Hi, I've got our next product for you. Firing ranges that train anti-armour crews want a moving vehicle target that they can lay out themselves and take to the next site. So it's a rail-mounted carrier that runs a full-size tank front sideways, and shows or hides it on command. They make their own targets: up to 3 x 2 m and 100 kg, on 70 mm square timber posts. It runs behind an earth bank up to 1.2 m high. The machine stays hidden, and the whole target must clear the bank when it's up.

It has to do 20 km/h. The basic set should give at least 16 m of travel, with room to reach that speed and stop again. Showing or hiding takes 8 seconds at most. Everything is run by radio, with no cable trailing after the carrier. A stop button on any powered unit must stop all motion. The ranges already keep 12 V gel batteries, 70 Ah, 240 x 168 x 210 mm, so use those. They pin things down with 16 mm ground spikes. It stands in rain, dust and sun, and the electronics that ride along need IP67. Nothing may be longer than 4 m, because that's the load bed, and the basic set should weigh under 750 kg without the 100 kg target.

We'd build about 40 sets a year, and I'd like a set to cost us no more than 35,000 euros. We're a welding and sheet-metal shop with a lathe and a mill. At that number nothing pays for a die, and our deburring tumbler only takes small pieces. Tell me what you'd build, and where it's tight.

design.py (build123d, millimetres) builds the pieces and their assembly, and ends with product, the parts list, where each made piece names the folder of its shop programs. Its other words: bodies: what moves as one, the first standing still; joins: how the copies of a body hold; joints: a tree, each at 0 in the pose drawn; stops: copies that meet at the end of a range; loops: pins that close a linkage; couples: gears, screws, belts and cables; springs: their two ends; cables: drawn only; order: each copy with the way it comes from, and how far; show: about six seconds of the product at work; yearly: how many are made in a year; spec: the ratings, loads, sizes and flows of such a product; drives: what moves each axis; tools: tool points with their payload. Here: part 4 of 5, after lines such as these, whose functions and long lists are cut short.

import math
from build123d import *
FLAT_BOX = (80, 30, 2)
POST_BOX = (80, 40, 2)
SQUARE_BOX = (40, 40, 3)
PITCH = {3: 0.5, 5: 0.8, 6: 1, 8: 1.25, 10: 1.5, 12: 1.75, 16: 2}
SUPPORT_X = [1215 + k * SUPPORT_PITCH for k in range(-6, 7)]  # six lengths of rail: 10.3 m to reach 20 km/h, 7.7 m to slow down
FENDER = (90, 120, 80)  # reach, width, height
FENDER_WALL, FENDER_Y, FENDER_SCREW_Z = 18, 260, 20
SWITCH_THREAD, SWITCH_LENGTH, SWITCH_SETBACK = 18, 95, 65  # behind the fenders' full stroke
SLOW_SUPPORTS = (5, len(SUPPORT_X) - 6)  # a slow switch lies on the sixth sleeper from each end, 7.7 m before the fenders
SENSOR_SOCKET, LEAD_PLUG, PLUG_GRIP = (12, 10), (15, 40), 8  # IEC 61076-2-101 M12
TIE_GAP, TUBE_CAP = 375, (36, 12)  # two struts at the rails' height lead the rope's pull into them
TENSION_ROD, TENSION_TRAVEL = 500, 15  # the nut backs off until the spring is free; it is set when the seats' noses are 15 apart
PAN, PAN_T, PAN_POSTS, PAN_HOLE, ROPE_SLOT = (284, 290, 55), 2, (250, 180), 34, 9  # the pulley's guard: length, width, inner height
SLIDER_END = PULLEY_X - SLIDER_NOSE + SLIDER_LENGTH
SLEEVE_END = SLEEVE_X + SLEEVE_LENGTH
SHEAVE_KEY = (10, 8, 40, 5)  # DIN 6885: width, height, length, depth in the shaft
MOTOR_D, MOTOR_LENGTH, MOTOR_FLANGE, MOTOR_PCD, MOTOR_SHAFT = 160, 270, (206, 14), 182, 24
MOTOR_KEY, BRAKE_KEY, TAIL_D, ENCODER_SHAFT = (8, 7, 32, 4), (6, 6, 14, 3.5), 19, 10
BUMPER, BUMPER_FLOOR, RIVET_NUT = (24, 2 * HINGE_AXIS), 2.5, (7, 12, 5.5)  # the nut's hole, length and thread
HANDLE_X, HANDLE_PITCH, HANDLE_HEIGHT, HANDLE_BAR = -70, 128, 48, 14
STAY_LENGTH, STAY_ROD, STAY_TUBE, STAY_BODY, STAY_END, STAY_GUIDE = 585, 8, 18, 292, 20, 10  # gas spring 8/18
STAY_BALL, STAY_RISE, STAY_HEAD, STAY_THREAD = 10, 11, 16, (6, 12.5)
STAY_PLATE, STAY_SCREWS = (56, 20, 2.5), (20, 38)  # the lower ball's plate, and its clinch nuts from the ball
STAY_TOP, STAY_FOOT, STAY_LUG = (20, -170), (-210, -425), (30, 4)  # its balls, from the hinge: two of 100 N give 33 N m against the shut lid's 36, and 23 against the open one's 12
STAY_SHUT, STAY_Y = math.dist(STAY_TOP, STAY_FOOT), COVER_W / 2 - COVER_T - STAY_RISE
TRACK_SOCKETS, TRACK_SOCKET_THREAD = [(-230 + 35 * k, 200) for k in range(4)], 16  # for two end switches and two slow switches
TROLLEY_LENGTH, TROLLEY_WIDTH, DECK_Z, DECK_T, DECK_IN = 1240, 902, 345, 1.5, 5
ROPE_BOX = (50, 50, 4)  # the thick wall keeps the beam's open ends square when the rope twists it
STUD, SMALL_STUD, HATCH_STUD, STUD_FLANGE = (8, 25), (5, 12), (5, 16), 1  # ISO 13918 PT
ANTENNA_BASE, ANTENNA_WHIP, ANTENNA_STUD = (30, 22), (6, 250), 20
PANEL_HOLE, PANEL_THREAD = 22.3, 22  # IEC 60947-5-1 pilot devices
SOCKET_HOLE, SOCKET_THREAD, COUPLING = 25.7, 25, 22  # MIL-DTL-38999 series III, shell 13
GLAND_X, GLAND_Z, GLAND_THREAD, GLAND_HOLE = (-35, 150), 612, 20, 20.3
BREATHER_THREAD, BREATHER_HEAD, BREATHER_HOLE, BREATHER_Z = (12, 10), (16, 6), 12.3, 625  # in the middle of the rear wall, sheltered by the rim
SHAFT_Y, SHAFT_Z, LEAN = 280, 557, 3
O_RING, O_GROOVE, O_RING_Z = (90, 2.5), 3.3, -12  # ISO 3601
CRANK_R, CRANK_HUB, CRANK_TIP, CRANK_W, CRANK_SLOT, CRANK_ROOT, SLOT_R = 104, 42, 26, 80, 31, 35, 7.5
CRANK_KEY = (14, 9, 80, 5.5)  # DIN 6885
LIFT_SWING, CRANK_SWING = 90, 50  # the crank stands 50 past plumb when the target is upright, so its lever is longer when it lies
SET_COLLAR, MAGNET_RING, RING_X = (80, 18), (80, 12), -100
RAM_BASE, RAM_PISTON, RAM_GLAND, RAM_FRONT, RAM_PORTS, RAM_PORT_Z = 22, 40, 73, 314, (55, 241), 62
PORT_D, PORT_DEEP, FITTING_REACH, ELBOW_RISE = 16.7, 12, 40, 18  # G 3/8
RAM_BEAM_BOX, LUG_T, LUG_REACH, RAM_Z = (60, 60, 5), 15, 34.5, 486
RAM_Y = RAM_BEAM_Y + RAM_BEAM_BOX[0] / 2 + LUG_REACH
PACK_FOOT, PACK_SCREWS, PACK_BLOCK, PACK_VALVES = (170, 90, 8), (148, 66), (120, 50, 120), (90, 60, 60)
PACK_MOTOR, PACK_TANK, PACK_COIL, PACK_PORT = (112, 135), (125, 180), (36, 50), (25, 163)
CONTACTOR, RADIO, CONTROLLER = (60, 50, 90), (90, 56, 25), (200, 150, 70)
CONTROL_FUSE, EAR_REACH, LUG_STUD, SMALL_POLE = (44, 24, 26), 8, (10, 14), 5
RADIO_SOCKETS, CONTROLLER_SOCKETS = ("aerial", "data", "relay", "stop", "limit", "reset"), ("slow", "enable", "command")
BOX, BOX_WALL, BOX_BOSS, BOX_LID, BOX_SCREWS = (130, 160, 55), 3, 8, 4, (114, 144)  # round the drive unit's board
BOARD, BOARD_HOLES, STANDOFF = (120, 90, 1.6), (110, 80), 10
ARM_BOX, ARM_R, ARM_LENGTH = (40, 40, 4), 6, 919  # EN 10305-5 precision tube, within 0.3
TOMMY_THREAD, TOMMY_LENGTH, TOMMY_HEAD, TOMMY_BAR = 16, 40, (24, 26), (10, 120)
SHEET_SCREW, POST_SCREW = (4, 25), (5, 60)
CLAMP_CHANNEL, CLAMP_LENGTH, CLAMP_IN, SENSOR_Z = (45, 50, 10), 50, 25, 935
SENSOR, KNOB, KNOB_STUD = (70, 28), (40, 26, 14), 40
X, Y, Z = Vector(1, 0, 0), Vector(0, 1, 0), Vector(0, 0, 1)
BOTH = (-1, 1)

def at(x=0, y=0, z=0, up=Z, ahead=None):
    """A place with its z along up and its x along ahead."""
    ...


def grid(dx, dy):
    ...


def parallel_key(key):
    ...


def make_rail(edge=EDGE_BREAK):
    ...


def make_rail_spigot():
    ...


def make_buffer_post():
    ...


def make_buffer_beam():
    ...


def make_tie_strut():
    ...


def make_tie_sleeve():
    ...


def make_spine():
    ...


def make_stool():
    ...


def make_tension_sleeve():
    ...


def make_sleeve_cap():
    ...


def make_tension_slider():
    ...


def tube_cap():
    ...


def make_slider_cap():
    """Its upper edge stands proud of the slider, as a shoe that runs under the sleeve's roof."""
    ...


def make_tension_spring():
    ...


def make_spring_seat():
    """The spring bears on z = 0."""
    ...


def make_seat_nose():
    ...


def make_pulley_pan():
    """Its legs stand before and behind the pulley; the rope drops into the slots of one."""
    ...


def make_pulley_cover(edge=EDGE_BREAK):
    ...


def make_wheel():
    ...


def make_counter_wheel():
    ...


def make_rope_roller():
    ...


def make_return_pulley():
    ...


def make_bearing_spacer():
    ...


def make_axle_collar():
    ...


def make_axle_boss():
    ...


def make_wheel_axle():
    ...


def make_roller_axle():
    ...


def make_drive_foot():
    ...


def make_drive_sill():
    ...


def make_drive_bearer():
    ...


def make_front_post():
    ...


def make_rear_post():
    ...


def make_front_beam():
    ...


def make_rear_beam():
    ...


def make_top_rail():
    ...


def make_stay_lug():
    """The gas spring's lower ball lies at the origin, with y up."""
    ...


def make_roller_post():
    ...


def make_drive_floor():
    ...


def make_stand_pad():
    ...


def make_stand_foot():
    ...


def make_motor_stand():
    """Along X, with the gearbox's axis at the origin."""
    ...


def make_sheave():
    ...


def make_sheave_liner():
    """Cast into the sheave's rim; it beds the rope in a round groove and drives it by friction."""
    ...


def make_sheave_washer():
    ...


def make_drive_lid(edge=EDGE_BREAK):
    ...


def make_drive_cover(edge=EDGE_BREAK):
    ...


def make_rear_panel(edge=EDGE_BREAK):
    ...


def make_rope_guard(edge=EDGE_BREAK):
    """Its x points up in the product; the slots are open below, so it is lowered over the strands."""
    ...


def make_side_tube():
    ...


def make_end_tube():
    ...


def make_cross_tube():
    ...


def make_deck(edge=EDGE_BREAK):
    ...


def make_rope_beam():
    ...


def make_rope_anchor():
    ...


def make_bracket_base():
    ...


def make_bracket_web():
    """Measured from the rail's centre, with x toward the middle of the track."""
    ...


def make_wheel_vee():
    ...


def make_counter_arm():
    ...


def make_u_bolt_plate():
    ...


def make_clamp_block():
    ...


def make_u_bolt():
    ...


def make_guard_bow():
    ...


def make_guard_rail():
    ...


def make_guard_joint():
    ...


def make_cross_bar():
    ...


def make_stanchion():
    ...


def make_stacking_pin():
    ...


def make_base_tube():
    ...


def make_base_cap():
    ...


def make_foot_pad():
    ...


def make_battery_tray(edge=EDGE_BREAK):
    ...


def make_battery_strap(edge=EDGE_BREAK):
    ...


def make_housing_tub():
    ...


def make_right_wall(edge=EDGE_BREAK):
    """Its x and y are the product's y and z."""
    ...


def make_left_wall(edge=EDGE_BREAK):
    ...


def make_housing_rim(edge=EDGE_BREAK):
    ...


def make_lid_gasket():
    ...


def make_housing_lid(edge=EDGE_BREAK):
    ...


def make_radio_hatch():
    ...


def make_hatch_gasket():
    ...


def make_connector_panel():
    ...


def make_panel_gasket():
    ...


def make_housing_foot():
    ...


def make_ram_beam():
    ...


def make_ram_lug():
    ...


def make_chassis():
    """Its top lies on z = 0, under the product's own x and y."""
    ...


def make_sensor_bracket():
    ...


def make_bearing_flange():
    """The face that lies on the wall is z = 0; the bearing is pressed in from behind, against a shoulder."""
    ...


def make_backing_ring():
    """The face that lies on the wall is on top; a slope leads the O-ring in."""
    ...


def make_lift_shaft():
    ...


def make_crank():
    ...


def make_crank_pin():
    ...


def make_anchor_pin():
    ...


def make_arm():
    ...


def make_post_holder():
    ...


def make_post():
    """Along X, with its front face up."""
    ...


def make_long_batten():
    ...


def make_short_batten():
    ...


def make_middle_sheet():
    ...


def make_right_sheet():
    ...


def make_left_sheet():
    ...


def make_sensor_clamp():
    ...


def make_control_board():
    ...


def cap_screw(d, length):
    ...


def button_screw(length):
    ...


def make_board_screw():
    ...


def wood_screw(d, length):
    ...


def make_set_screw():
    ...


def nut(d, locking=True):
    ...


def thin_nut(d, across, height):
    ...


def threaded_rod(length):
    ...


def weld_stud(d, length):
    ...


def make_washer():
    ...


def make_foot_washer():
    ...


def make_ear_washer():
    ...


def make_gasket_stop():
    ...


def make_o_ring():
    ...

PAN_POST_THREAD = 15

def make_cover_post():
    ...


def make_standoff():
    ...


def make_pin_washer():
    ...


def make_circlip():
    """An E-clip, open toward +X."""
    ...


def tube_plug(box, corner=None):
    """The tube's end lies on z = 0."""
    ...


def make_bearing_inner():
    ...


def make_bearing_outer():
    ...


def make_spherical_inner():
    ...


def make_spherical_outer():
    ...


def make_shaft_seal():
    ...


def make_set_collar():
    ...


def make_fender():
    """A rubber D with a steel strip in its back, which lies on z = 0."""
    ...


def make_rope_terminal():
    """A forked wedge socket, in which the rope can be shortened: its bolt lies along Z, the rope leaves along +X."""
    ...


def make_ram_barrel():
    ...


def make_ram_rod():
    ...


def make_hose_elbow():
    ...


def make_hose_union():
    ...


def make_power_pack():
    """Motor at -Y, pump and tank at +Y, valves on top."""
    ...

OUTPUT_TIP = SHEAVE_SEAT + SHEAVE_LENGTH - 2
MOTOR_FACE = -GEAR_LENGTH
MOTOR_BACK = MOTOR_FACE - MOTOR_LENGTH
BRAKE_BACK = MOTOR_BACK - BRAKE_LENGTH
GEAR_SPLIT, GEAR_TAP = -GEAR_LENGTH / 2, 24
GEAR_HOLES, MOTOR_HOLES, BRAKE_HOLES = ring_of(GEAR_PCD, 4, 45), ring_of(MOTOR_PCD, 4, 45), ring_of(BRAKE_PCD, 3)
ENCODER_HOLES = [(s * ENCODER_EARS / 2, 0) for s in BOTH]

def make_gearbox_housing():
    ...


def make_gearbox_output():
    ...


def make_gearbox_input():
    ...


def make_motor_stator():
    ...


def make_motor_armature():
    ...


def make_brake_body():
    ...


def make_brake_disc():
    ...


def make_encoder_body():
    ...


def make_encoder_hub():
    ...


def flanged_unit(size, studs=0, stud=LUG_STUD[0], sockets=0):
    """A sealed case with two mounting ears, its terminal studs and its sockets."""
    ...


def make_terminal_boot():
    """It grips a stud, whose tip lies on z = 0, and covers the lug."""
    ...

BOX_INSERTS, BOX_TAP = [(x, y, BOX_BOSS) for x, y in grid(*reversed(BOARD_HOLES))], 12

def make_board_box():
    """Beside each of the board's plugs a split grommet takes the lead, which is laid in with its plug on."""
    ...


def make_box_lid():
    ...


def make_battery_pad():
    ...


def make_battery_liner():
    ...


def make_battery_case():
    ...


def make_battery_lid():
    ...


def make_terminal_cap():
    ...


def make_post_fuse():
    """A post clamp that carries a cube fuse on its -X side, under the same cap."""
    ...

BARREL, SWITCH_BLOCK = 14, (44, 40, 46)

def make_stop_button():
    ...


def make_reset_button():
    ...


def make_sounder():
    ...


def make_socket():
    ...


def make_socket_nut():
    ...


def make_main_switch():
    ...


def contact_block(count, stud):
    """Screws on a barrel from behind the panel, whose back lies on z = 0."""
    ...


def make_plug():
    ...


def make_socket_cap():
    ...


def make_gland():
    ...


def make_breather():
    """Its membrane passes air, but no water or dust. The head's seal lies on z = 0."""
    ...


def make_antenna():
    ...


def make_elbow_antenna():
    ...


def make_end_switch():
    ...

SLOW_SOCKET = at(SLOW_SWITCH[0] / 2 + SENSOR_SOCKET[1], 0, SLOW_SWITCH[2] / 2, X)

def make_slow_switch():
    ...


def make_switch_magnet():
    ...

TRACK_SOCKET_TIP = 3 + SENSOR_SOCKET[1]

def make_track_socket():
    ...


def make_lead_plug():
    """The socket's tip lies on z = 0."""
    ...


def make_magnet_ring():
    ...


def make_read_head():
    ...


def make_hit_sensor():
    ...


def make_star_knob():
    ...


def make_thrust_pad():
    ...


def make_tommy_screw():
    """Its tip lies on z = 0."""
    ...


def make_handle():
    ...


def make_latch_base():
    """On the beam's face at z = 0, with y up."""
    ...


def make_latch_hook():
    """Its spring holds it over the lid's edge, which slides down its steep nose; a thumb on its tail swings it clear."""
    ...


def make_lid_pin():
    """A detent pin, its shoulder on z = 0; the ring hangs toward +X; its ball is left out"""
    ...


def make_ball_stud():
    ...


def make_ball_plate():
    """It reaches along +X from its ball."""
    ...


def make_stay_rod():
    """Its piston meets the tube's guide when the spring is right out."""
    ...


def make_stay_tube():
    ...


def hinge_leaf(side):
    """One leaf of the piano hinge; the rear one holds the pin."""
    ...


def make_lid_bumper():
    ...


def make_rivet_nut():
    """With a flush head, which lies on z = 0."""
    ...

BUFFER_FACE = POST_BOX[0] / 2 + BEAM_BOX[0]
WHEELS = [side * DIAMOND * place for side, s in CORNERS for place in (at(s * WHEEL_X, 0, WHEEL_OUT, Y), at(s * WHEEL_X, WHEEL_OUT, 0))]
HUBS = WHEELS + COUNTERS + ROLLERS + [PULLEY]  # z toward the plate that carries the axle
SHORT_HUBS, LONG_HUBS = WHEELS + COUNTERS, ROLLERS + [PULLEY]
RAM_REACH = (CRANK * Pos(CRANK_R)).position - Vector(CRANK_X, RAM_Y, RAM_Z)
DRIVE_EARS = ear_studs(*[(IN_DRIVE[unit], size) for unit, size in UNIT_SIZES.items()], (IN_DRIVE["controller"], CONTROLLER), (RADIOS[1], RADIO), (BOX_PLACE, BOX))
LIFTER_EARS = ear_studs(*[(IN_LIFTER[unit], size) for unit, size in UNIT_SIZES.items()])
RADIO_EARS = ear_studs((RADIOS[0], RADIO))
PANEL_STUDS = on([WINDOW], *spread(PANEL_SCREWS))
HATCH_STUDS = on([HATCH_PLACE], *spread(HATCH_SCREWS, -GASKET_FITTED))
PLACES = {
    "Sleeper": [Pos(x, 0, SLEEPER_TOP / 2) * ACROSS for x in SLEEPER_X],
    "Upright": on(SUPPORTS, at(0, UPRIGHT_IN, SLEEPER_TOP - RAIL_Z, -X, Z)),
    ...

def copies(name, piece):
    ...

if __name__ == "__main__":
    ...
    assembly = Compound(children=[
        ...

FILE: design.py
        *copies("Rail", make_rail()),  # Rail
        *copies("Rail spigot", make_rail_spigot()),  # Rail spigot
        *copies("Rail screw", cap_screw(8, 12)),  # Rail screw
        *copies("Rail plug", tube_plug(SQUARE_BOX)),  # Rail plug
        *copies("Foot plug", tube_plug(FLAT_BOX)),  # Foot plug
        *copies("Buffer post", make_buffer_post()),  # Buffer post
        *copies("Buffer beam", make_buffer_beam()),  # Buffer beam
        *copies("Buffer plug", tube_plug(POST_BOX)),  # Buffer plug
        *copies("Fender", make_fender()),  # Fender
        *copies("Fender screw", cap_screw(8, 16)),  # Fender screw
        *copies("End switch", make_end_switch()),  # End switch
        *copies("Switch nut", thin_nut(SWITCH_THREAD, 24, 4)),  # Switch nut
        *copies("Slow switch", make_slow_switch()),  # Slow switch
        *copies("Slow switch screw", button_screw(35)),  # Slow switch screw
        *copies("Lead plug", make_lead_plug()),  # Lead plug
        *copies("Tie strut", make_tie_strut()),  # Tie strut
        *copies("Strut cap", tube_cap()),  # Strut cap
        *copies("Tie sleeve", make_tie_sleeve()),  # Tie sleeve
        *copies("Tie bolt", cap_screw(12, 100)),  # Tie bolt
        *copies("Spine", make_spine()),  # Spine
        *copies("Stool", make_stool()),  # Stool
        *copies("Tension sleeve", make_tension_sleeve()),  # Tension sleeve
        *copies("Sleeve cap", make_sleeve_cap()),  # Sleeve cap
        *copies("Tension slider", make_tension_slider()),  # Tension slider
        *copies("Slider cap", make_slider_cap()),  # Slider cap
        *copies("Tension rod", threaded_rod(TENSION_ROD)),  # Tension rod
        *copies("Rod nut", nut(12)),  # Rod nut
        *copies("Tension spring", make_tension_spring()),  # Tension spring
        *copies("Spring seat", make_spring_seat()),  # Spring seat
        *copies("Seat nose", make_seat_nose()),  # Seat nose
        *copies("Pulley pan", make_pulley_pan()),  # Pulley pan
        *copies("Pulley cover", make_pulley_cover()),  # Pulley cover
        *copies("Cover post", make_cover_post()),  # Cover post
        *copies("Pan screw", button_screw(12)),  # Pan screw
        *copies("Wheel", make_wheel()),  # Wheel
        *copies("Counter wheel", make_counter_wheel()),  # Counter wheel
        *copies("Rope roller", make_rope_roller()),  # Rope roller
        *copies("Return pulley", make_return_pulley()),  # Return pulley
        *copies("Bearing inner", make_bearing_inner()),  # Bearing inner
        *copies("Bearing outer", make_bearing_outer()),  # Bearing outer
        *copies("Bearing spacer", make_bearing_spacer()),  # Bearing spacer
        *copies("Axle collar", make_axle_collar()),  # Axle collar
        *copies("Axle boss", make_axle_boss()),  # Axle boss
        *copies("Washer", make_washer()),  # Washer
        *copies("Wheel axle", make_wheel_axle()),  # Wheel axle
        *copies("Roller axle", make_roller_axle()),  # Roller axle
        *copies("Axle nut", nut(12)),  # Axle nut
        *copies("Drive foot", make_drive_foot()),  # Drive foot
        *copies("Drive sill", make_drive_sill()),  # Drive sill
        *copies("Drive bearer", make_drive_bearer()),  # Drive bearer
        *copies("Drive floor", make_drive_floor()),  # Drive floor
        *copies("Front post", make_front_post()),  # Front post
        *copies("Rear post", make_rear_post()),  # Rear post
        *copies("Roller post", make_roller_post()),  # Roller post
        *copies("Rope guard", make_rope_guard()),  # Rope guard
        *copies("Front beam", make_front_beam()),  # Front beam
        *copies("Rear beam", make_rear_beam()),  # Rear beam
        *copies("Top rail", make_top_rail()),  # Top rail
        *copies("Stay lug", make_stay_lug()),  # Stay lug
        *copies("Drive tray", make_battery_tray()),  # Drive tray
        *copies("Stand pad", make_stand_pad()),  # Stand pad
        *copies("Stand foot", make_stand_foot()),  # Stand foot
        *copies("Stand screw", cap_screw(8, 16)),  # Stand screw
        *copies("Motor stand", make_motor_stand()),  # Motor stand
        *copies("Gearbox housing", make_gearbox_housing()),  # Gearbox housing
        *copies("Gearbox output", make_gearbox_output()),  # Gearbox output
        *copies("Gearbox input", make_gearbox_input()),  # Gearbox input
        *copies("Motor stator", make_motor_stator()),  # Motor stator
        *copies("Motor armature", make_motor_armature()),  # Motor armature
        *copies("Brake body", make_brake_body()),  # Brake body
        *copies("Brake disc", make_brake_disc()),  # Brake disc
        *copies("Encoder body", make_encoder_body()),  # Encoder body
        *copies("Encoder hub", make_encoder_hub()),  # Encoder hub
        *copies("Sheave key", parallel_key(SHEAVE_KEY)),  # Sheave key
        *copies("Motor key", parallel_key(MOTOR_KEY)),  # Motor key
        *copies("Brake key", parallel_key(BRAKE_KEY)),  # Brake key
        *copies("Gear screw", cap_screw(10, 25)),  # Gear screw
        *copies("Brake screw", cap_screw(6, 60)),  # Brake screw
        *copies("Sheave", make_sheave()),  # Sheave
        *copies("Sheave liner", make_sheave_liner()),  # Sheave liner
        *copies("Sheave washer", make_sheave_washer()),  # Sheave washer
        *copies("Sheave screw", cap_screw(12, 35)),  # Sheave screw
        *copies("Motor controller", flanged_unit(CONTROLLER, 4, sockets=len(CONTROLLER_SOCKETS))),  # Motor controller
        *copies("Drive fuse", make_post_fuse()),  # Drive fuse
        *copies("Terminal boot", make_terminal_boot()),  # Terminal boot
        *copies("Reset button", make_reset_button()),  # Reset button
        *copies("Reset contacts", contact_block(2, SMALL_POLE)),  # Reset contacts
        *copies("Track socket", make_track_socket()),  # Track socket
        *copies("Track socket nut", thin_nut(TRACK_SOCKET_THREAD, 20, 4)),  # Track socket nut
        *copies("Rear panel", make_rear_panel()),  # Rear panel
        *copies("Drive cover", make_drive_cover()),  # Drive cover
        *copies("Drive lid", make_drive_lid()),  # Drive lid
        *copies("Hinge leaf", hinge_leaf(-1)),  # Hinge leaf
        *copies("Hinge flap", hinge_leaf(1)),  # Hinge flap
        *copies("Handle", make_handle()),  # Handle
        *copies("Latch base", make_latch_base()),  # Latch base
        *copies("Latch hook", make_latch_hook()),  # Latch hook
        *copies("Lid bumper", make_lid_bumper()),  # Lid bumper
        *copies("Stay rod", make_stay_rod()),  # Stay rod
        *copies("Stay tube", make_stay_tube()),  # Stay tube
        *copies("Ball stud", make_ball_stud()),  # Ball stud
        *copies("Ball plate", make_ball_plate()),  # Ball plate
        *copies("Stay screw", button_screw(12)),  # Stay screw
        *copies("Stay nut", nut(6)),  # Stay nut
        *copies("Lid pin", make_lid_pin()),  # Lid pin
        *copies("Rivet nut", make_rivet_nut()),  # Rivet nut
        *copies("Cover screw", button_screw(16)),  # Cover screw
        *copies("Handle screw", button_screw(12)),  # Handle screw
        *copies("Encoder screw", button_screw(12)),  # Encoder screw
        *copies("Board box", make_board_box()),  # Board box
        *copies("Box lid", make_box_lid()),  # Box lid
        *copies("Box screw", button_screw(12)),  # Box screw
        *copies("Floor stud", weld_stud(*SMALL_STUD)),  # Floor stud
        *copies("Floor nut", nut(5)),  # Floor nut
        *copies("Ear washer", make_ear_washer()),  # Ear washer
        *copies("Drive stud", weld_stud(*STUD)),  # Drive stud
        *copies("Drive stud nut", nut(8)),  # Drive stud nut
        *copies("Side tube", make_side_tube()),  # Side tube
        *copies("End tube", make_end_tube()),  # End tube
        *copies("Cross tube", make_cross_tube()),  # Cross tube
        *copies("Deck", make_deck()),  # Deck
        *copies("Rope beam", make_rope_beam()),  # Rope beam
        *copies("Beam plug", tube_plug(ROPE_BOX)),  # Beam plug
        *copies("Rope anchor", make_rope_anchor()),  # Rope anchor
        *copies("Rope terminal", make_rope_terminal()),  # Rope terminal
        *copies("Terminal bolt", cap_screw(10, 35)),  # Terminal bolt
        *copies("Terminal nut", nut(10)),  # Terminal nut
        *copies("Switch magnet", make_switch_magnet()),  # Switch magnet
        *copies("Magnet screw", button_screw(35)),  # Magnet screw
        *copies("Magnet nut", nut(5)),  # Magnet nut
        *copies("Bracket base", make_bracket_base()),  # Bracket base
        *copies("Bracket web", make_bracket_web()),  # Bracket web
        *copies("Wheel vee", make_wheel_vee()),  # Wheel vee
        *copies("Counter arm", make_counter_arm()),  # Counter arm
        *copies("U bolt", make_u_bolt()),  # U bolt
        *copies("Clamp block", make_clamp_block()),  # Clamp block
        *copies("U bolt plate", make_u_bolt_plate()),  # U bolt plate
        *copies("U bolt nut", nut(8)),  # U bolt nut
        *copies("Base tube", make_base_tube()),  # Base tube
        *copies("Base cap", make_base_cap()),  # Base cap
        *copies("Foot pad", make_foot_pad()),  # Foot pad
        *copies("Guard rail", make_guard_rail()),  # Guard rail
        *copies("Guard bow", make_guard_bow()),  # Guard bow
        *copies("Guard joint", make_guard_joint()),  # Guard joint
        *copies("Stanchion", make_stanchion()),  # Stanchion
        *copies("Cross bar", make_cross_bar()),  # Cross bar
        *copies("Stacking pin", make_stacking_pin()),  # Stacking pin
        *copies("Battery tray", make_battery_tray()),  # Battery tray
        *copies("Lifter stud", weld_stud(*STUD)),  # Lifter stud
        *copies("Foot washer", make_foot_washer()),  # Foot washer
        *copies("Lifter stud nut", nut(8)),  # Lifter stud nut
        *copies("Battery case", make_battery_case()),  # Battery case
        *copies("Battery lid", make_battery_lid()),  # Battery lid
        *copies("Battery strap", make_battery_strap()),  # Battery strap
        *copies("Battery pad", make_battery_pad()),  # Battery pad
        *copies("Battery liner", make_battery_liner()),  # Battery liner
        *copies("Minus cap", make_terminal_cap()),  # Minus cap
        *copies("Plus cap", make_terminal_cap()),  # Plus cap
        *copies("Housing tub", make_housing_tub()),  # Housing tub
        *copies("Left wall", make_left_wall()),  # Left wall
        *copies("Right wall", make_right_wall()),  # Right wall
        *copies("Ram beam", make_ram_beam()),  # Ram beam
        *copies("Ram lug", make_ram_lug()),  # Ram lug
        *copies("Chassis", make_chassis()),  # Chassis
        *copies("Sensor bracket", make_sensor_bracket()),  # Sensor bracket
        *copies("Housing foot", make_housing_foot()),  # Housing foot
        *copies("Housing rim", make_housing_rim()),  # Housing rim
        *copies("Lid gasket", make_lid_gasket()),  # Lid gasket
        *copies("Housing lid", make_housing_lid()),  # Housing lid
        *copies("Hatch gasket", make_hatch_gasket()),  # Hatch gasket
        *copies("Radio hatch", make_radio_hatch()),  # Radio hatch
        *copies("Lid screw", button_screw(12)),  # Lid screw
        *copies("Hatch stud", weld_stud(*HATCH_STUD)),  # Hatch stud
        *copies("Hatch nut", nut(5)),  # Hatch nut
        *copies("Gasket stop", make_gasket_stop()),  # Gasket stop
        *copies("Panel gasket", make_panel_gasket()),  # Panel gasket
        *copies("Connector panel", make_connector_panel()),  # Connector panel
        *copies("Housing stud", weld_stud(*SMALL_STUD)),  # Housing stud
        *copies("Housing nut", nut(5)),  # Housing nut
        *copies("Socket", make_socket()),  # Socket
        *copies("Socket nut", make_socket_nut()),  # Socket nut
        *copies("Charge socket", make_socket()),  # Charge socket
        *copies("Charge socket nut", make_socket_nut()),  # Charge socket nut
        *copies("Sensor plug", make_plug()),  # Sensor plug
        *copies("Socket cap", make_socket_cap()),  # Socket cap
        *copies("Stop button", make_stop_button()),  # Stop button
        *copies("Stop contacts", contact_block(4, SMALL_POLE)),  # Stop contacts
        *copies("Sounder", make_sounder()),  # Sounder
        *copies("Sounder nut", thin_nut(PANEL_THREAD, 27, 5)),  # Sounder nut
        *copies("Main switch", make_main_switch()),  # Main switch

        *copies("Switch contacts", contact_block(2, LUG_STUD[0])),  # Switch contacts
        *copies("Gland", make_gland()),  # Gland
        *copies("Gland nut", thin_nut(GLAND_THREAD, 26, 5)),  # Gland nut
        *copies("Breather", make_breather()),  # Breather
        *copies("Breather nut", thin_nut(BREATHER_THREAD[0], 17, 5)),  # Breather nut
        *copies("Radio", flanged_unit(RADIO, sockets=len(RADIO_SOCKETS))),  # Radio
        *copies("Antenna", make_antenna()),  # Antenna
        *copies("Elbow antenna", make_elbow_antenna()),  # Elbow antenna
        *copies("Antenna nut", nut(12, False)),  # Antenna nut
        *copies("Contactor", flanged_unit(CONTACTOR, 2, sockets=1)),  # Contactor
        *copies("Lifter fuse", make_post_fuse()),  # Lifter fuse
        *copies("Charge fuse", flanged_unit(CONTROL_FUSE, 2, SMALL_POLE)),  # Charge fuse
        *copies("Control fuse", flanged_unit(CONTROL_FUSE, 2, SMALL_POLE)),  # Control fuse
        *copies("Control board", make_control_board()),  # Control board
        *copies("Standoff", make_standoff()),  # Standoff
        *copies("Board screw", make_board_screw()),  # Board screw
        *copies("Power pack", make_power_pack()),  # Power pack
        *copies("Hose union", make_hose_union()),  # Hose union
        *copies("Hose elbow", make_hose_elbow()),  # Hose elbow
        *copies("Ram barrel", make_ram_barrel()),  # Ram barrel
        *copies("Ram rod", make_ram_rod()),  # Ram rod
        *copies("Anchor pin", make_anchor_pin()),  # Anchor pin
        *copies("Crank pin", make_crank_pin()),  # Crank pin
        *copies("Circlip", make_circlip()),  # Circlip
        *copies("Pin washer", make_pin_washer()),  # Pin washer
        *copies("Bearing flange", make_bearing_flange()),  # Bearing flange
        *copies("Backing ring", make_backing_ring()),  # Backing ring
        *copies("O-ring", make_o_ring()),  # O-ring
        *copies("Spherical outer", make_spherical_outer()),  # Spherical outer
        *copies("Spherical inner", make_spherical_inner()),  # Spherical inner
        *copies("Shaft seal", make_shaft_seal()),  # Shaft seal
        *copies("Flange screw", cap_screw(8, 25)),  # Flange screw
        *copies("Read head", make_read_head()),  # Read head
        *copies("Read head screw", button_screw(35)),  # Read head screw
        *copies("Read head nut", nut(5)),  # Read head nut
        *copies("Lift shaft", make_lift_shaft()),  # Lift shaft
        *copies("Crank key", parallel_key(CRANK_KEY)),  # Crank key
        *copies("Crank", make_crank()),  # Crank
        *copies("Set collar", make_set_collar()),  # Set collar
        *copies("Set screw", make_set_screw()),  # Set screw
        *copies("Magnet ring", make_magnet_ring()),  # Magnet ring
        *copies("Arm", make_arm()),  # Arm
        *copies("Arm bolt", cap_screw(8, 55)),  # Arm bolt
        *copies("Arm nut", nut(8)),  # Arm nut
        *copies("Arm plug", tube_plug(ARM_BOX, ARM_R)),  # Arm plug
        *copies("Post holder", make_post_holder()),  # Post holder
        *copies("Tommy screw", make_tommy_screw()),  # Tommy screw
        *copies("Post", make_post()),  # Post
        *copies("Long batten", make_long_batten()),  # Long batten
        *copies("Short batten", make_short_batten()),  # Short batten
        *copies("Post screw", wood_screw(*POST_SCREW)),  # Post screw
        *copies("Left sheet", make_left_sheet()),  # Left sheet
        *copies("Middle sheet", make_middle_sheet()),  # Middle sheet
        *copies("Right sheet", make_right_sheet()),  # Right sheet
        *copies("Sheet screw", wood_screw(*SHEET_SCREW)),  # Sheet screw
        *copies("Sensor clamp", make_sensor_clamp()),  # Sensor clamp
        *copies("Hit sensor", make_hit_sensor()),  # Hit sensor
        *copies("Thrust pad", make_thrust_pad()),  # Thrust pad
        *copies("Star knob", make_star_knob()),  # Star knob
    ])


# ================================================================ the product
def named(name, *numbers):
    """Copies of a piece by their numbers, or all of them."""
    return [f"{name}-{k}" for k in numbers or range(1, len(PLACES[name]) + 1)]


def every(*names):
    return [copy for name in names for copy in named(name)]


def spot(place, x=0, y=0, z=0):
    return [round(v, 3) for v in (place * Pos(x, y, z)).position]


def way(place, direction=Z):
    return [round(v, 6) for v in (place * Pos(direction)).position - place.position]


def made(material, finish, *names):
    return {name: {"folder": name.lower().replace(" ", "_"), "material": material, "finish": finish} for name in names}


def standard(size, *names, finish="stainless steel"):
    return {name: {"bought": size, "finish": finish} for name in names}


def bought(what, material, finish, grams, *threads, **more):
    return {"bought": what, "material": material, "finish": finish, "grams": grams, **({"threads": list(threads)} if threads else {}), **more}


def thread(d, length, place=Location(), male=False, pitch=None):
    """A thread that runs down a place's z."""
    return {"male": male, "d": d, "pitch": pitch or PITCH.get(d, 1.5), "from": spot(place), "to": spot(place, z=-length)}


def key(size):
    return bought("parallel key DIN6885 A {} x {} x {}, steel C45".format(*size), "steel C45", "bright steel", round(7.4e-3 * math.prod(size[:3])))


def stud(size, material, finish, grams):
    return bought("weld stud M{} x {}, ISO 13918 PT, ".format(*size) + material, material, finish, grams, thread(size[0], size[1] - 2, at(z=size[1]), True))


def plug(box, grams):
    return bought("tube end plug for tube {} x {} x {}".format(*box), "polyethylene", "black plastic", grams)


STEEL, STRONG, STAINLESS, SHEET_ALU, BAR_ALU = "mild steel S235", "structural steel S355", "stainless steel 304", "aluminium 5052-H32", "aluminium 6061-T6"
BEIGE, GALVANISED, BARE = "#c4ab6e paint", "zinc steel", "stainless steel"
UP = at(up=-Z)
BARREL_THREAD = thread(PANEL_THREAD, BARREL, male=True)
SOCKET_THREADS, JAM_THREAD = (thread(SOCKET_THREAD, BARREL, male=True, pitch=1), thread(COUPLING, 15, at(z=18), True)), thread(SOCKET_THREAD, 5, UP, pitch=1)
GEARBOX = "planetary gearbox 7:1, 160 N m, flange 110 pilot, keyed shaft 32"
MOTOR = "permanent magnet DC motor 24 V 3 kW, 3000 rpm, 9.5 N m, 150 A"
BRAKE = "spring-applied brake 16 N m, 24 V 30 W, bore 19"
ENCODER = "incremental encoder 5 V, 100 lines, hollow shaft 10"
CYLINDER = "hydraulic cylinder 50/30 x 150, eye ends for 25 mm pins, 180 bar, end cushions, a counterbalance valve on each port"
BALL_BEARING = "ball bearing 6004-2RS, 20 x 42 x 12, creep-proof, with two O-rings in its outer ring"
SPHERICAL_BEARING = "spherical plain bearing GE 50 UK-2RS, 50 x 75 x 35, PTFE lined, 440 kN"
GAS_SPRING = "gas spring 8/18, stroke 250, length 585, 100 N, ball sockets"
RESET_BUTTON = "sealed push button 22 mm, IP67, screw-on block with 1 NO contact"
TRACK_SOCKET = "circular connector M12 A, 4 pins, panel, front mount, 4 A"
GEL_BATTERY = "lead gel battery 12 V 70 Ah"
STOP_BUTTON = "sealed emergency stop button 22 mm, IP67, screw-on block with 2 NC contacts"
ISOLATOR = "battery main switch 48 V 250 A, panel mount"
SOCKET = "circular connector MIL-DTL-38999 jam-nut socket, shell 13, 4 pins, keying N"
CHARGE_SOCKET = "circular connector MIL-DTL-38999 jam-nut socket, shell 13, 4 pins, keying A"
SOUNDER = "panel sounder 24 V 20 mA, 95 dB"
GLAND = "cable gland M20 x 1.5, cable 6 to 12 mm, IP68"
MEMBRANE_VENT = "membrane vent M12 x 1.5 with O-ring and lock nut, 4 l/min at 70 mbar, IP68"
END_SWITCH = "ultrasonic proximity switch M18 x 95, 24 V, NC output, range 1300 mm, M12 connector"
LATCH = "spring-loaded hook latch 110 x 26, self-holding, stainless"
PIANO_HINGE = "weld-on piano hinge 50 x 1.2, 600 long, aluminium, undrilled"
ANGLE_SENSOR = "magnetic ring encoder 5 V, bore 50, with read head, gap up to 3 mm"

PIECES = {
    **made(STRONG, GALVANISED, "Rail", "Sleeper", "Upright", "Buffer post", "Buffer beam", "Tie strut", "Spine", "Stool", "Tension sleeve", "Arm"),
    **made(STEEL, GALVANISED, "Saddle", "Strut cap", "Sleeve cap"),
    **made(STAINLESS, BARE, "Rail spigot", "Tie sleeve", "Spring seat", "Seat nose", "Stay lug", "Tension slider", "Slider cap", "Axle boss", "Pulley pan", "Pulley cover",
           "Drive foot", "Drive sill", "Drive bearer", "Drive floor", "Front post", "Rear post",
           "Roller post", "Front beam", "Rear beam", "Top rail", "Drive tray", "Stand pad", "Stand foot", "Motor stand", "Side tube", "End tube", "Cross tube", "Deck", "Rope beam", "Rope anchor",
           "Bracket base", "Bracket web", "Wheel vee", "Counter arm", "U bolt", "U bolt plate", "Sheave washer", "Battery strap"),
    **made("stainless steel 303", BARE, "Wheel axle", "Roller axle", "Bearing spacer", "Axle collar", "Rope roller"),
    **made("PA6", "white plastic", "Wheel", "Counter wheel", "Return pulley"),
    **made("spring steel", "black paint", "Tension spring"),
    **made("steel C45", GALVANISED, "Sheave", "Crank"),
    **made("alloy steel 42CrMo4", GALVANISED, "Lift shaft"),
    **made("alloy steel 42CrMo4", "blackened steel", "Crank pin", "Anchor pin"),
    **made(STEEL, BEIGE, "Base tube", "Base cap", "Foot pad", "Guard bow", "Guard joint", "Stanchion", "Cross bar", "Battery tray",
           "Housing tub", "Left wall", "Right wall", "Chassis", "Sensor bracket", "Housing foot", "Housing rim"),
    **made(STRONG, BEIGE, "Guard rail", "Stacking pin", "Ram beam", "Ram lug", "Backing ring"),
    **made(SHEET_ALU, BEIGE, "Housing lid", "Radio hatch", "Drive lid", "Drive cover", "Rear panel", "Rope guard"),
    **made(SHEET_ALU, "aluminium", "Connector panel"),
    **made(BAR_ALU, "aluminium", "Bearing flange", "Clamp block"),
    **made(BAR_ALU, "black paint", "Sensor clamp"),
    **made("aluminium A356", BEIGE, "Post holder"),
    **made("foam", "black rubber", "Lid gasket", "Hatch gasket", "Panel gasket"),  # closed-cell EPDM
    **made("spruce", "oak", "Post", "Long batten", "Short batten"),
    **made("plywood", "rosewood", "Left sheet"),
    **made("plywood", "mahogany", "Middle sheet", "Right sheet"),
    **made("FR4", "green", "Control board"),
    **made("cast polyurethane", "#7a4a22 plastic", "Sheave liner"),  # hot-cast elastomer of 92 Shore A, stabilised against water and sun

    # Screws and standoffs that go into a tapped hole are set with thread locker, as are the panel devices' plain nuts; all other nuts have a nylon ring.
    "Bearing inner": bought(BALL_BEARING, "bearing steel", "bright steel", 34), "Bearing outer": bought(BALL_BEARING, "bearing steel", "bright steel", 35),
    **standard("ISO4762 M6x60", "Brake screw"), **standard("ISO4762 M12x100", "Tie bolt"), **standard("ISO7089 M12", "Washer"),
    **standard("ORING {}x{}".format(*O_RING), "O-ring", finish="black rubber"),
    **standard("ISO4762 M8x12", "Rail screw"), **standard("ISO4762 M8x16", "Stand screw", "Fender screw"), **standard("ISO4762 M8x25", "Flange screw"), **standard("ISO4762 M8x55", "Arm bolt"),
    **standard("ISO4762 M10x25", "Gear screw"), **standard("ISO4762 M10x35", "Terminal bolt"), **standard("ISO4762 M12x35", "Sheave screw"),
    **standard("ISO7380 M5x12", "Lid screw", "Handle screw", "Stay screw", "Encoder screw", "Box screw", "Pan screw"),
    **standard("ISO7380 M5x16", "Cover screw"), **standard("ISO7380 M5x35", "Read head screw", "Slow switch screw", "Magnet screw"),
    **standard("ISO7040 M5", "Floor nut", "Housing nut", "Hatch nut", "Read head nut", "Magnet nut"), **standard("ISO7040 M6", "Stay nut"),
    **standard("ISO7045 M3x6", "Board screw"), **standard("ISO4026 M10x16", "Set screw"),
    **standard("WOOD 4x25", "Sheet screw"), **standard("WOOD 5x60", "Post screw"),
    **standard("ISO7040 M8", "Drive stud nut", "Lifter stud nut", "U bolt nut", "Arm nut"), **standard("ISO7040 M10", "Terminal nut"),
    **standard("ISO7040 M12", "Axle nut", "Rod nut"), **standard("ISO4032 M12", "Antenna nut"),
    **standard(f"ROD M12x{TENSION_ROD}", "Tension rod"),
    "Drive stud": stud(STUD, STAINLESS, BARE, 9), "Floor stud": stud(SMALL_STUD, STAINLESS, BARE, 2), "Hatch stud": stud(HATCH_STUD, SHEET_ALU, "aluminium", 1),
    "Lifter stud": stud(STUD, STEEL, GALVANISED, 9), "Housing stud": stud(SMALL_STUD, STEEL, GALVANISED, 2),
    "Gasket stop": bought("spacer ring 7 x 9 x 2, stainless", STAINLESS, BARE, 0.5),
    "Cover post": bought("hexagon standoff M5 x 55, female-female, 8 across flats, stainless", STAINLESS, BARE, 20, *[thread(5, PAN_POST_THREAD, end) for end in (UP, at(z=PAN[2]))]),
    "Battery pad": bought("self-adhesive EPDM foam strip 30 x 6", "foam", "black rubber", 11),
    "Battery liner": bought("self-adhesive EPDM foam strip 30 x 6, 150 long", "foam", "black rubber", 4),
    "Foot washer": bought("heavy washer DIN 6340 for M8, 23 x 4, zinc steel", "steel", GALVANISED, 11),
    "Ear washer": bought("large washer ISO 7093-1 for M5, 15 x 1, stainless", STAINLESS, BARE, 1.2),
    "Thrust pad": bought("thrust pad 16 for an M8 screw", "steel", "blackened steel", 8),
    "Standoff": bought("hexagon standoff M3 x 10, male-female, brass", "brass", "brass", 2, thread(3, 6, male=True), thread(3, 7, at(z=STANDOFF))),
    **standard("DIN6799 12", "Circlip"), **standard("ISO7089 M16", "Pin washer"),
    "Sheave key": key(SHEAVE_KEY), "Motor key": key(MOTOR_KEY), "Brake key": key(BRAKE_KEY), "Crank key": key(CRANK_KEY),
    "Rail plug": plug(SQUARE_BOX, 9), "Foot plug": plug(FLAT_BOX, 14), "Buffer plug": plug(POST_BOX, 18), "Beam plug": plug(ROPE_BOX, 14), "Arm plug": plug(ARM_BOX, 9),
    "Spherical outer": bought(SPHERICAL_BEARING, "steel", "bright steel", 260), "Spherical inner": bought(SPHERICAL_BEARING, "steel, hard chromed", "chrome", 300),
    "Shaft seal": bought("rotary shaft seal 50 x 72 x 8, type AS with dust lip, NBR", "rubber NBR", "black rubber", 32),
    "Set collar": bought("set collar DIN 705 A 50", "steel", GALVANISED, 420, thread(10, 15, at(SET_COLLAR[0] / 2, 0, SET_COLLAR[1] / 2, X))),
    "Fender": bought("rubber D fender 120 x 90 x 80 with tapped steel strip", "rubber EPDM", "black rubber", 620,
                     *[thread(8, FENDER_WALL - 2, at(0, s * FENDER_SCREW_Z, 0, -Z)) for s in BOTH]),
    "Rope terminal": bought("forked wedge socket for 5 mm wire rope, 10 mm bolt, with its wedge", "stainless steel 316", BARE, 260),
    "Star knob": bought("star knob 40, M8x40 stud, DIN 6336", "PA6-GF30", "black plastic", 36, thread(8, KNOB_STUD, male=True)),
    "Tommy screw": bought("tommy screw M16 x 40 with sliding bar", STAINLESS, BARE, 215, thread(TOMMY_THREAD, TOMMY_LENGTH, UP, True)),
    "Handle": bought("bow handle 128, M5", "aluminium", "black paint", 85, *[thread(5, 12, at(0, s * HANDLE_PITCH / 2, 0, -Z)) for s in BOTH]),
    "Latch base": bought(LATCH, STAINLESS, BARE, 50), "Latch hook": bought(LATCH, STAINLESS, BARE, 55),
    "Hinge leaf": bought(PIANO_HINGE, SHEET_ALU, BEIGE, 72), "Hinge flap": bought(PIANO_HINGE, SHEET_ALU, BEIGE, 63),
    "Lid bumper": bought("rubber bumper 24 x 6 with steel washer, for an M5 screw", "rubber EPDM", "black rubber", 3),
    "Stay rod": bought(GAS_SPRING, "steel", "chrome", 127), "Stay tube": bought(GAS_SPRING, "steel", "black paint", 175),
    "Ball stud": bought(GAS_SPRING, "steel", GALVANISED, 9, thread(*STAY_THREAD, male=True)),
    "Ball plate": bought(GAS_SPRING, "steel", GALVANISED, 28, *[thread(5, STAY_PLATE[2] + 3, Pos(x) * UP) for x in STAY_SCREWS]),
    "Lid pin": bought("detent pin 8 x 45 with ring and lanyard, stainless", STAINLESS, BARE, 26),
    "Rivet nut": bought("blind rivet nut M5, reduced head, sheet 0.5-3, stainless", STAINLESS, BARE, 2, thread(5, RIVET_NUT[2], at(z=RIVET_NUT[2] - RIVET_NUT[1]))),

    "Gearbox housing": bought(GEARBOX, "cast iron", "#1f4f9c paint", 10400, *[thread(10, GEAR_TAP, at(x, y)) for x, y in GEAR_HOLES],
                              *[thread(10, MOTOR_FLANGE[1], at(x, y, MOTOR_FACE, -Z)) for x, y in MOTOR_HOLES]),
    "Gearbox output": bought(GEARBOX, "steel", "bright steel", 1100, thread(12, 30, at(z=OUTPUT_TIP))),
    "Gearbox input": bought(GEARBOX, "steel", "bright steel", 500),
    "Motor stator": bought(MOTOR, "steel", "black paint", 14000, *[thread(6, 16, at(x, y, MOTOR_BACK, -Z)) for x, y in BRAKE_HOLES]),
    "Motor armature": bought(MOTOR, "steel", "copper", 10000),
    "Brake body": bought(BRAKE, "steel", GALVANISED, 2350, *[thread(5, 12, at(x, y, BRAKE_BACK, -Z)) for x, y in ENCODER_HOLES]),
    "Brake disc": bought(BRAKE, "steel", "blackened steel", 255),
    "Encoder body": bought(ENCODER, "aluminium", "aluminium", 180), "Encoder hub": bought(ENCODER, "steel", "bright steel", 35),
    "Motor controller": bought("four-quadrant DC motor controller 24 V 300 A, with a slow-down input for each direction, IP65", "aluminium", "aluminium", 2600),
    "Ram barrel": bought(CYLINDER, "steel", "grey paint", 4500, *[thread(PORT_D, PORT_DEEP, at(x, 0, RAM_PORT_Z), pitch=1.337) for x in RAM_PORTS]),
    "Ram rod": bought(CYLINDER, "steel, hard chromed", "chrome", 2437),
    "Power pack": bought("hydraulic power pack 24 V 1.2 kW, 2.8 l/min, 180 bar, 2 l tank, with filter, relief valve, pressure compensator and proportional 4/3 valve", "aluminium", "grey paint", 12500,
                         *[thread(PORT_D, PORT_DEEP, at(PACK_PORT[0], s * PACK_VALVES[1] / 2, PACK_PORT[1], s * Y), pitch=1.337) for s in BOTH]),
    "Hose elbow": bought("hydraulic elbow G 3/8 to DN6 hose, 250 bar", "steel", GALVANISED, 110, thread(PORT_D, PORT_DEEP - 1, male=True, pitch=1.337)),
    "Hose union": bought("hydraulic union G 3/8 to DN6 hose, 250 bar", "steel", GALVANISED, 55, thread(PORT_D, PORT_DEEP - 1, male=True, pitch=1.337)),
    "Battery case": bought(GEL_BATTERY, "PP", "#7d8084 plastic", 23000), "Battery lid": bought(GEL_BATTERY, "PP", "black plastic", 1000),
    "Plus cap": bought("battery post clamp with red cap, 250 A", "brass", "#d8342c plastic", 70),
    "Minus cap": bought("battery post clamp with blue cap, 250 A", "brass", "#2c6fd8 plastic", 70),
    "Contactor": bought("DC contactor 200 A, coil 24 V 12 W", "PA6-GF30", "black plastic", 650),
    "Lifter fuse": bought("battery post clamp with a cube fuse 100 A under a red cap", "brass", "#d8342c plastic", 130),
    "Drive fuse": bought("battery post clamp with a cube fuse 200 A under a red cap", "brass", "#d8342c plastic", 130),
    "Charge fuse": bought("blade fuse 15 A in a sealed holder", "PA6-GF30", "black plastic", 35),
    "Terminal boot": bought("rubber terminal boot for an M10 stud", "rubber EPDM", "black rubber", 5),
    "Control fuse": bought("blade fuse 5 A in a sealed holder", "PA6-GF30", "black plastic", 35),
    "Board box": bought("flanged polycarbonate enclosure 160 x 130 x 55 with brass inserts and eleven split grommets, IP66", "PC", "grey plastic", 260,
                        *[thread(5, BOX_TAP, at(x, y, BOX[2])) for x, y in grid(*BOX_SCREWS)], *[thread(3, BOX_BOSS - 1, at(*where)) for where in BOX_INSERTS]),
    "Box lid": bought("enclosure lid 160 x 130 with its gasket, IP66", "PC", "grey plastic", 100),
    "Radio": bought("UHF safety transceiver 24 V 2 W with data port, stop, limit and reset inputs and a latching stop relay 4 A, IP67", "aluminium", "aluminium", 260),
    "Antenna": bought("whip antenna UHF, M12 bulkhead stud", "steel", "black plastic", 90, thread(12, ANTENNA_STUD, male=True)),
    "Elbow antenna": bought("whip antenna UHF with elbow, M12 bulkhead stud", "steel", "black plastic", 150, thread(12, ANTENNA_STUD, male=True)),
    "Stop button": bought(STOP_BUTTON, "PA6", "red plastic", 28, BARREL_THREAD), "Stop contacts": bought(STOP_BUTTON, "PA6", "grey plastic", 32, thread(PANEL_THREAD, BARREL, UP)),
    "Main switch": bought(ISOLATOR, "PA6", "#3a1512 plastic", 60, BARREL_THREAD), "Switch contacts": bought(ISOLATOR, "PA6", "black plastic", 190, thread(PANEL_THREAD, BARREL, UP)),
    "Reset button": bought(RESET_BUTTON, "PA6", "#2c6fd8 plastic", 16, BARREL_THREAD), "Reset contacts": bought(RESET_BUTTON, "PA6", "grey plastic", 24, thread(PANEL_THREAD, BARREL, UP)),
    "Sounder": bought(SOUNDER, "PA6", "black plastic", 20, BARREL_THREAD), "Sounder nut": bought(SOUNDER, "PA6", "black plastic", 2, thread(PANEL_THREAD, 5, UP)),
    "Socket": bought(SOCKET, "aluminium", "#4d5040 paint", 28, *SOCKET_THREADS), "Socket nut": bought(SOCKET, "aluminium", "#4d5040 paint", 4, JAM_THREAD),
    "Charge socket": bought(CHARGE_SOCKET, "aluminium", "#4d5040 paint", 28, *SOCKET_THREADS), "Charge socket nut": bought(CHARGE_SOCKET, "aluminium", "#4d5040 paint", 4, JAM_THREAD),
    "Sensor plug": bought("circular connector MIL-DTL-38999 plug, shell 13, 4 pins, keying N", "aluminium", "#4d5040 paint", 45, thread(COUPLING, 15, UP)),
    "Socket cap": bought("protective cap MIL-DTL-38999, shell 13", "aluminium", "#4d5040 paint", 15, thread(COUPLING, 15, UP)),
    "Gland": bought(GLAND, "PA6", "black plastic", 12, thread(GLAND_THREAD, 10, male=True)), "Gland nut": bought(GLAND, "PA6", "black plastic", 2, thread(GLAND_THREAD, 5, UP)),
    "Breather": bought(MEMBRANE_VENT, "PA6", "black plastic", 2, thread(*BREATHER_THREAD, male=True, pitch=1.5)),
    "Breather nut": bought(MEMBRANE_VENT, "PA6", "black plastic", 1, thread(BREATHER_THREAD[0], 5, UP, pitch=1.5)),
    "End switch": bought(END_SWITCH, STAINLESS, BARE, 100, thread(SWITCH_THREAD, SWITCH_LENGTH, male=True, pitch=1),
                         thread(*SENSOR_SOCKET, at(z=-SWITCH_LENGTH), True, 1)),
    "Switch nut": bought(END_SWITCH, STAINLESS, BARE, 8, thread(SWITCH_THREAD, 4, UP, pitch=1)),
    "Slow switch": bought("bistable magnetic switch 24 V, two contacts, reach 30 mm, M12 connector, IP67", "PA6-GF30", "black plastic", 90, thread(*SENSOR_SOCKET, SLOW_SOCKET, True, 1)),
    "Switch magnet": bought("actuating magnet 60 x 25 x 20, potted", "PA6-GF30", "black plastic", 110),
    "Lead plug": bought("circular connector M12 A, 4 pins, cable plug, IP67", "PA6", "black plastic", 18, thread(SENSOR_SOCKET[0], PLUG_GRIP, pitch=1)),
    "Track socket": bought(TRACK_SOCKET, "brass", "nickel", 20, thread(TRACK_SOCKET_THREAD, BARREL, male=True, pitch=1.5), thread(*SENSOR_SOCKET, at(z=TRACK_SOCKET_TIP), True, 1)),
    "Track socket nut": bought(TRACK_SOCKET, "brass", "nickel", 3, thread(TRACK_SOCKET_THREAD, 4, UP, pitch=1.5)),
    "Magnet ring": bought(ANGLE_SENSOR, "steel", "blackened steel", 230), "Read head": bought(ANGLE_SENSOR, "PA6", "black plastic", 40),
    "Hit sensor": bought("piezo hit sensor, potted, M8 stud", "PA6", "black plastic", 160, thread(8, CLAMP_CHANNEL[2] - 0.5, male=True)),
}

# ---------------------------------------------------------------- what moves as one
RIMS = every("Wheel", "Counter wheel", "Rope roller", "Return pulley")
HUB_NAMES = [rim.lower().replace("-", " ") for rim in RIMS]
AXLES = every("Wheel axle", "Roller axle")
ON_TROLLEY = len(SHORT_HUBS)


def bearing(which, hub):
    return named(f"Bearing {which}", 2 * hub + 1, 2 * hub + 2)


def washer_of(hub):
    """The running wheels' nuts need none."""
    return [] if hub < len(WHEELS) else [(hub - ON_TROLLEY) % len(PLACES["Washer"]) + 1]


def axle_set(hub):
    own = f"Axle collar-{hub + 1}" if hub < ON_TROLLEY else f"Axle boss-{hub + 1 - ON_TROLLEY}"
    return [AXLES[hub], *bearing("inner", hub), f"Bearing spacer-{hub + 1}", f"Axle nut-{hub + 1}", own, *[f"Washer-{k}" for k in washer_of(hub)]]


BODIES = {
    "track": [],
    "trolley": every("Side tube", "End tube", "Cross tube", "Deck", "Rope beam", "Beam plug", "Rope anchor", "Rope terminal", "Terminal bolt", "Terminal nut", "Bracket base",
                     "Bracket web", "Wheel vee", "Counter arm", "U bolt", "U bolt plate", "U bolt nut", "Clamp block", "Base tube", "Base cap", "Foot pad",
                     "Guard rail", "Guard bow", "Guard joint", "Stanchion", "Cross bar", "Hatch stud", "Hatch nut", "Housing stud", "Housing nut", "Gasket stop",
                     "Stacking pin", "Battery tray", "Lifter stud", "Lifter stud nut", "Housing tub", "Left wall", "Right wall", "Ram beam", "Ram lug", "Chassis", "Sensor bracket",
                     "Housing foot", "Housing rim", "Lid gasket", "Housing lid", "Hatch gasket", "Radio hatch", "Lid screw", "Panel gasket", "Connector panel",
                     "Switch magnet", "Magnet screw", "Magnet nut", "Foot washer", "Sensor plug", "Socket", "Socket nut", "Gland", "Gland nut", "Breather", "Breather nut", "Lifter fuse", "Power pack", "Hose union",
                     "Anchor pin", "Bearing flange", "Backing ring", "O-ring", "Spherical outer", "Shaft seal", "Flange screw", "Read head", "Read head screw", "Read head nut")
    + [f"{name}-1" for name in ("Battery strap", "Stop button", "Stop contacts", "Sounder", "Sounder nut", "Main switch", "Switch contacts", "Radio", "Antenna", "Antenna nut",
                                "Contactor", "Control fuse", "Charge fuse", "Charge socket", "Charge socket nut", "Control board", "Circlip", "Pin washer", "Battery pad", "Plus cap")]
    + [copy for name in ("Battery case", "Battery lid", "Minus cap", "Socket cap") for copy in named(name, 1, 2)] + named("Battery liner", 1, 2, 3, 4, 9, 10) + every("Ear washer")[len(DRIVE_EARS):]
    + [copy for name in ("Standoff", "Board screw") for copy in named(name, 1, 2, 3, 4)] + [copy for hub in range(ON_TROLLEY) for copy in axle_set(hub)],
    "target": every("Lift shaft", "Crank key", "Crank", "Crank pin", "Set collar", "Set screw", "Spherical inner", "Magnet ring", "Arm", "Arm bolt", "Arm nut", "Arm plug", "Post holder", "Tommy screw",
                    "Post", "Long batten", "Short batten", "Post screw", "Left sheet", "Middle sheet", "Right sheet", "Sheet screw", "Sensor clamp", "Hit sensor", "Star knob", "Thrust pad") + ["Circlip-2", "Pin washer-2"],
    "barrel": every("Ram barrel", "Hose elbow"),
    "rod": every("Ram rod"),
    "sheave": every("Sheave", "Sheave liner", "Sheave key", "Sheave washer", "Sheave screw", "Gearbox output"),
    "rotor": every("Motor armature", "Motor key", "Gearbox input", "Brake key", "Brake disc", "Encoder hub"),
    "lid": every("Drive lid", "Hinge flap", "Handle", "Handle screw", "Ball stud", "Stay nut"),
    **{f"{name.lower()} {k}": named(name, k) for name in ("Stay rod", "Stay tube", "Lid pin") for k in (1, 2)},
    "latch": every("Latch hook"),
    "slider": every("Tension slider", "Slider cap", "Tension rod", "Rod nut", "Pulley pan", "Pulley cover", "Pan screw") + named("Cover post", 1, 2, 3, 4) + ["Spring seat-2", "Seat nose-2"] + axle_set(len(HUBS) - 1),
    **{name: [rim, *bearing("outer", hub)] for hub, (name, rim) in enumerate(zip(HUB_NAMES, RIMS))},
}


def joined(how, first, second):
    """Joins copies pair by pair; the shorter list is shared out evenly."""
    first, second = (named(side) if isinstance(side, str) else side for side in (first, second))
    count = max(len(first), len(second))
    return [[first[k * len(first) // count], second[k * len(second) // count], how] for k in range(count)]


def all_joined(how, first, *others):
    return [[a, b, how] for a in named(first) for b in every(*others)]


LAST = len(SUPPORT_X)  # the return station's support
JOINS = [
    *joined("weld", "Upright", named("Sleeper")[:-1]), *joined("weld", "Saddle", "Upright"),
    *joined("weld", "Buffer post", named("Sleeper", 1, LAST)), *joined("weld", "Buffer post", "Buffer beam"),
    *joined("weld", "Tie strut", named("Buffer post", 1, 2)), *joined("weld", "Strut cap", "Tie strut"), *joined("press", "Rail plug", named("Rail")[:2] + named("Rail")[-2:]),
    *joined("weld", "Spine", named("Sleeper", LAST, LAST + 1)), *joined("weld", "Stool", "Spine"), *joined("weld", "Stool", "Tension sleeve"),
    *joined("weld", "Sleeve cap", "Tension sleeve"), *joined("weld", "Slider cap", "Tension slider"), *joined("weld", "Pulley pan", "Tension slider"),
    *joined("weld", "Seat nose", "Spring seat"),
    *joined("glue", "Tension rod", "Slider cap"),  # screwed in with high-strength thread locker
    *joined("weld", "Axle boss", every("Roller post", "Tension slider")),
    *joined("weld", named("Cover post", 5, 6, 7, 8), named("Roller post", 1, 2, 1, 2)),
    *joined("press", "Foot plug", every("Sleeper", "Drive foot")),
    *joined("press", named("Buffer plug", 1, 2, 5, 6), "Buffer post"), *joined("press", named("Buffer plug", 3, 4, 7, 8), "Buffer beam"),
    *joined("press", "Bearing outer", RIMS),  # the axle keeps both against the rim's shoulders
    *all_joined("weld", "Drive sill", "Drive foot", "Drive bearer", "Drive floor"), *all_joined("weld", "Drive floor", "Drive foot", "Drive tray", "Stand pad"),
    *joined("weld", "Drive stud", "Drive tray"), *joined("weld", "Floor stud", "Drive floor"), *joined("glue", "Battery pad", "Battery strap"),
    *joined("glue", "Battery liner", 2 * every("Battery tray") + 2 * every("Drive tray") + every("Battery strap")),
    *joined("weld", "Stay lug", "Drive sill"), *joined("press", "Terminal boot", ["Contactor-2", *2 * every("Motor controller"), "Motor stator-1", "Switch contacts-2"]),
    *joined("weld", every("Front post", "Roller post"), ["Drive foot-1"]), *joined("weld", "Rear post", ["Drive foot-2"]),
    *all_joined("weld", "Front beam", "Front post", "Roller post"), *joined("weld", "Rear beam", "Rear post"),
    *joined("weld", "Top rail", "Front post"), *joined("weld", "Top rail", "Rear post"), *joined("weld", "Motor stand", "Stand foot"),
    *joined("weld", every("Hinge leaf", "Hinge flap"), every("Drive cover", "Drive lid")),  # spot welds
    *joined("crimp", "Rivet nut", [*named("Rear post", 1, 1, 2, 2), *every("Top rail"), *named("Front beam", 1, 1), *[f"Sleeper-{k + 1}" for k in SLOW_SUPPORTS for _ in BOTH]]),
    *joined("overmould", "Sheave liner", "Sheave"),  # on the bare bed, grit-blasted and primed with bonding agent
    *joined("press", "Encoder hub", "Motor armature"),
    *all_joined("weld", "Side tube", "End tube", "Cross tube", "Rope beam"), *all_joined("weld", "Deck", "Side tube", "End tube"),
    *joined("weld", "Rope anchor", "Rope beam"), *joined("press", "Beam plug", "Rope beam"),
    *joined("weld", "Bracket base", "Side tube"), *joined("weld", "Bracket base", named("End tube", 2, 1, 1, 2)),
    *joined("weld", "Bracket web", "Bracket base"), *joined("weld", "Wheel vee", "Bracket web"),
    *joined("weld", "Counter arm", "Bracket base"), *joined("weld", "Counter arm", "Bracket web"),
    *joined("weld", "Guard joint", "Guard bow"), *joined("weld", "Guard joint", named("Guard rail", 1, 2, 1, 2, 3, 4, 3, 4)),
    *joined("weld", "Stanchion", named("Guard rail", 1, 3)), *joined("weld", "Stanchion", named("Guard rail", 2, 4)),
    *joined("weld", "Base cap", named("Base tube", 1, 2, 1, 2)), *joined("weld", "Base cap", named("Guard rail", 1, 3)), *joined("weld", "Foot pad", named("Base tube", 1, 2, 1, 2)),
    *joined("weld", named("Cross bar", 1, 2, 1, 2), "Guard bow"), *joined("weld", ["Cross bar-3"], named("Guard bow", 1, 3)), *joined("weld", ["Cross bar-4"], named("Guard rail", 1, 3)),
    *joined("weld", "Stacking pin", [*named("Guard rail", 2, 4), "Cross bar-2"]), *joined("weld", "Battery tray", named("Cross bar", 3, 4)),
    *joined("weld", "Lifter stud", every("Foot pad") + 2 * every("Battery tray") + 4 * every("Chassis")),
    *joined("weld", "Housing stud", len(PANEL_STUDS) * every("Left wall") + len(LIFTER_EARS) * every("Chassis")),
    *joined("weld", "Hatch stud", len(HATCH_STUDS) * every("Housing lid") + len(RADIO_EARS) * every("Radio hatch")),
    *all_joined("weld", "Housing tub", "Left wall", "Right wall", "Housing rim", "Chassis", "Sensor bracket"),
    *all_joined("weld", "Ram beam", "Left wall", "Right wall", "Ram lug"), *all_joined("weld", "Housing rim", "Left wall", "Right wall"),
    *joined("weld", "Housing foot", every("Left wall", "Right wall")), *joined("weld", "Backing ring", every("Left wall", "Right wall")),
    *joined("press", "Spherical outer", "Bearing flange"), *joined("press", "Shaft seal", "Bearing flange"),
    *joined("glue", every("Magnet ring", "Spherical inner"), "Lift shaft"),  # with retaining compound
    *joined("press", "Arm plug", "Arm"), *joined("clamp", ["Plus cap-1", "Lifter fuse-1", "Plus cap-2", "Drive fuse-1"], "Battery lid"), *joined("clamp", "Minus cap", "Battery lid"),
]

STOP_REACH = BUFFER_FACE + FENDER[0] + TROLLEY_LENGTH / 2
TRAVEL = [SUPPORT_X[0] + STOP_REACH, SUPPORT_X[-1] - STOP_REACH]  # 18.8 m, with rope carriers from 40 m on
LIFT_RANGE = [LEAN - LIFT_SWING, LEAN]  # the cylinder's own ends stop it about a degree beyond
RAM_STROKE = [math.hypot(SHAFT_Y + CRANK_R * math.sin(a) - RAM_Y, SHAFT_Z - CRANK_R * math.cos(a) - RAM_Z) - RAM_REACH.length
              for a in map(math.radians, (CRANK_SWING - LIFT_SWING, CRANK_SWING))]
SLIDER_ROOM = SLEEVE_END - SLIDER_END - TUBE_CAP[1]
STAY_ARMS = math.hypot(*STAY_TOP), math.hypot(*STAY_FOOT)
STAY_ANGLES = [math.degrees(math.acos((STAY_ARMS[0] ** 2 + STAY_ARMS[1] ** 2 - length**2) / (2 * math.prod(STAY_ARMS)))) for length in (STAY_SHUT, STAY_LENGTH)]
LID_SWING = STAY_ANGLES[1] - STAY_ANGLES[0]  # until the gas springs are right out


def joint(name, kind, base, moves, place, axis=Z, **more):
    return {"name": name, "type": kind, "on": base, "moves": moves, "at": spot(place), "axis": way(place, axis), **more}
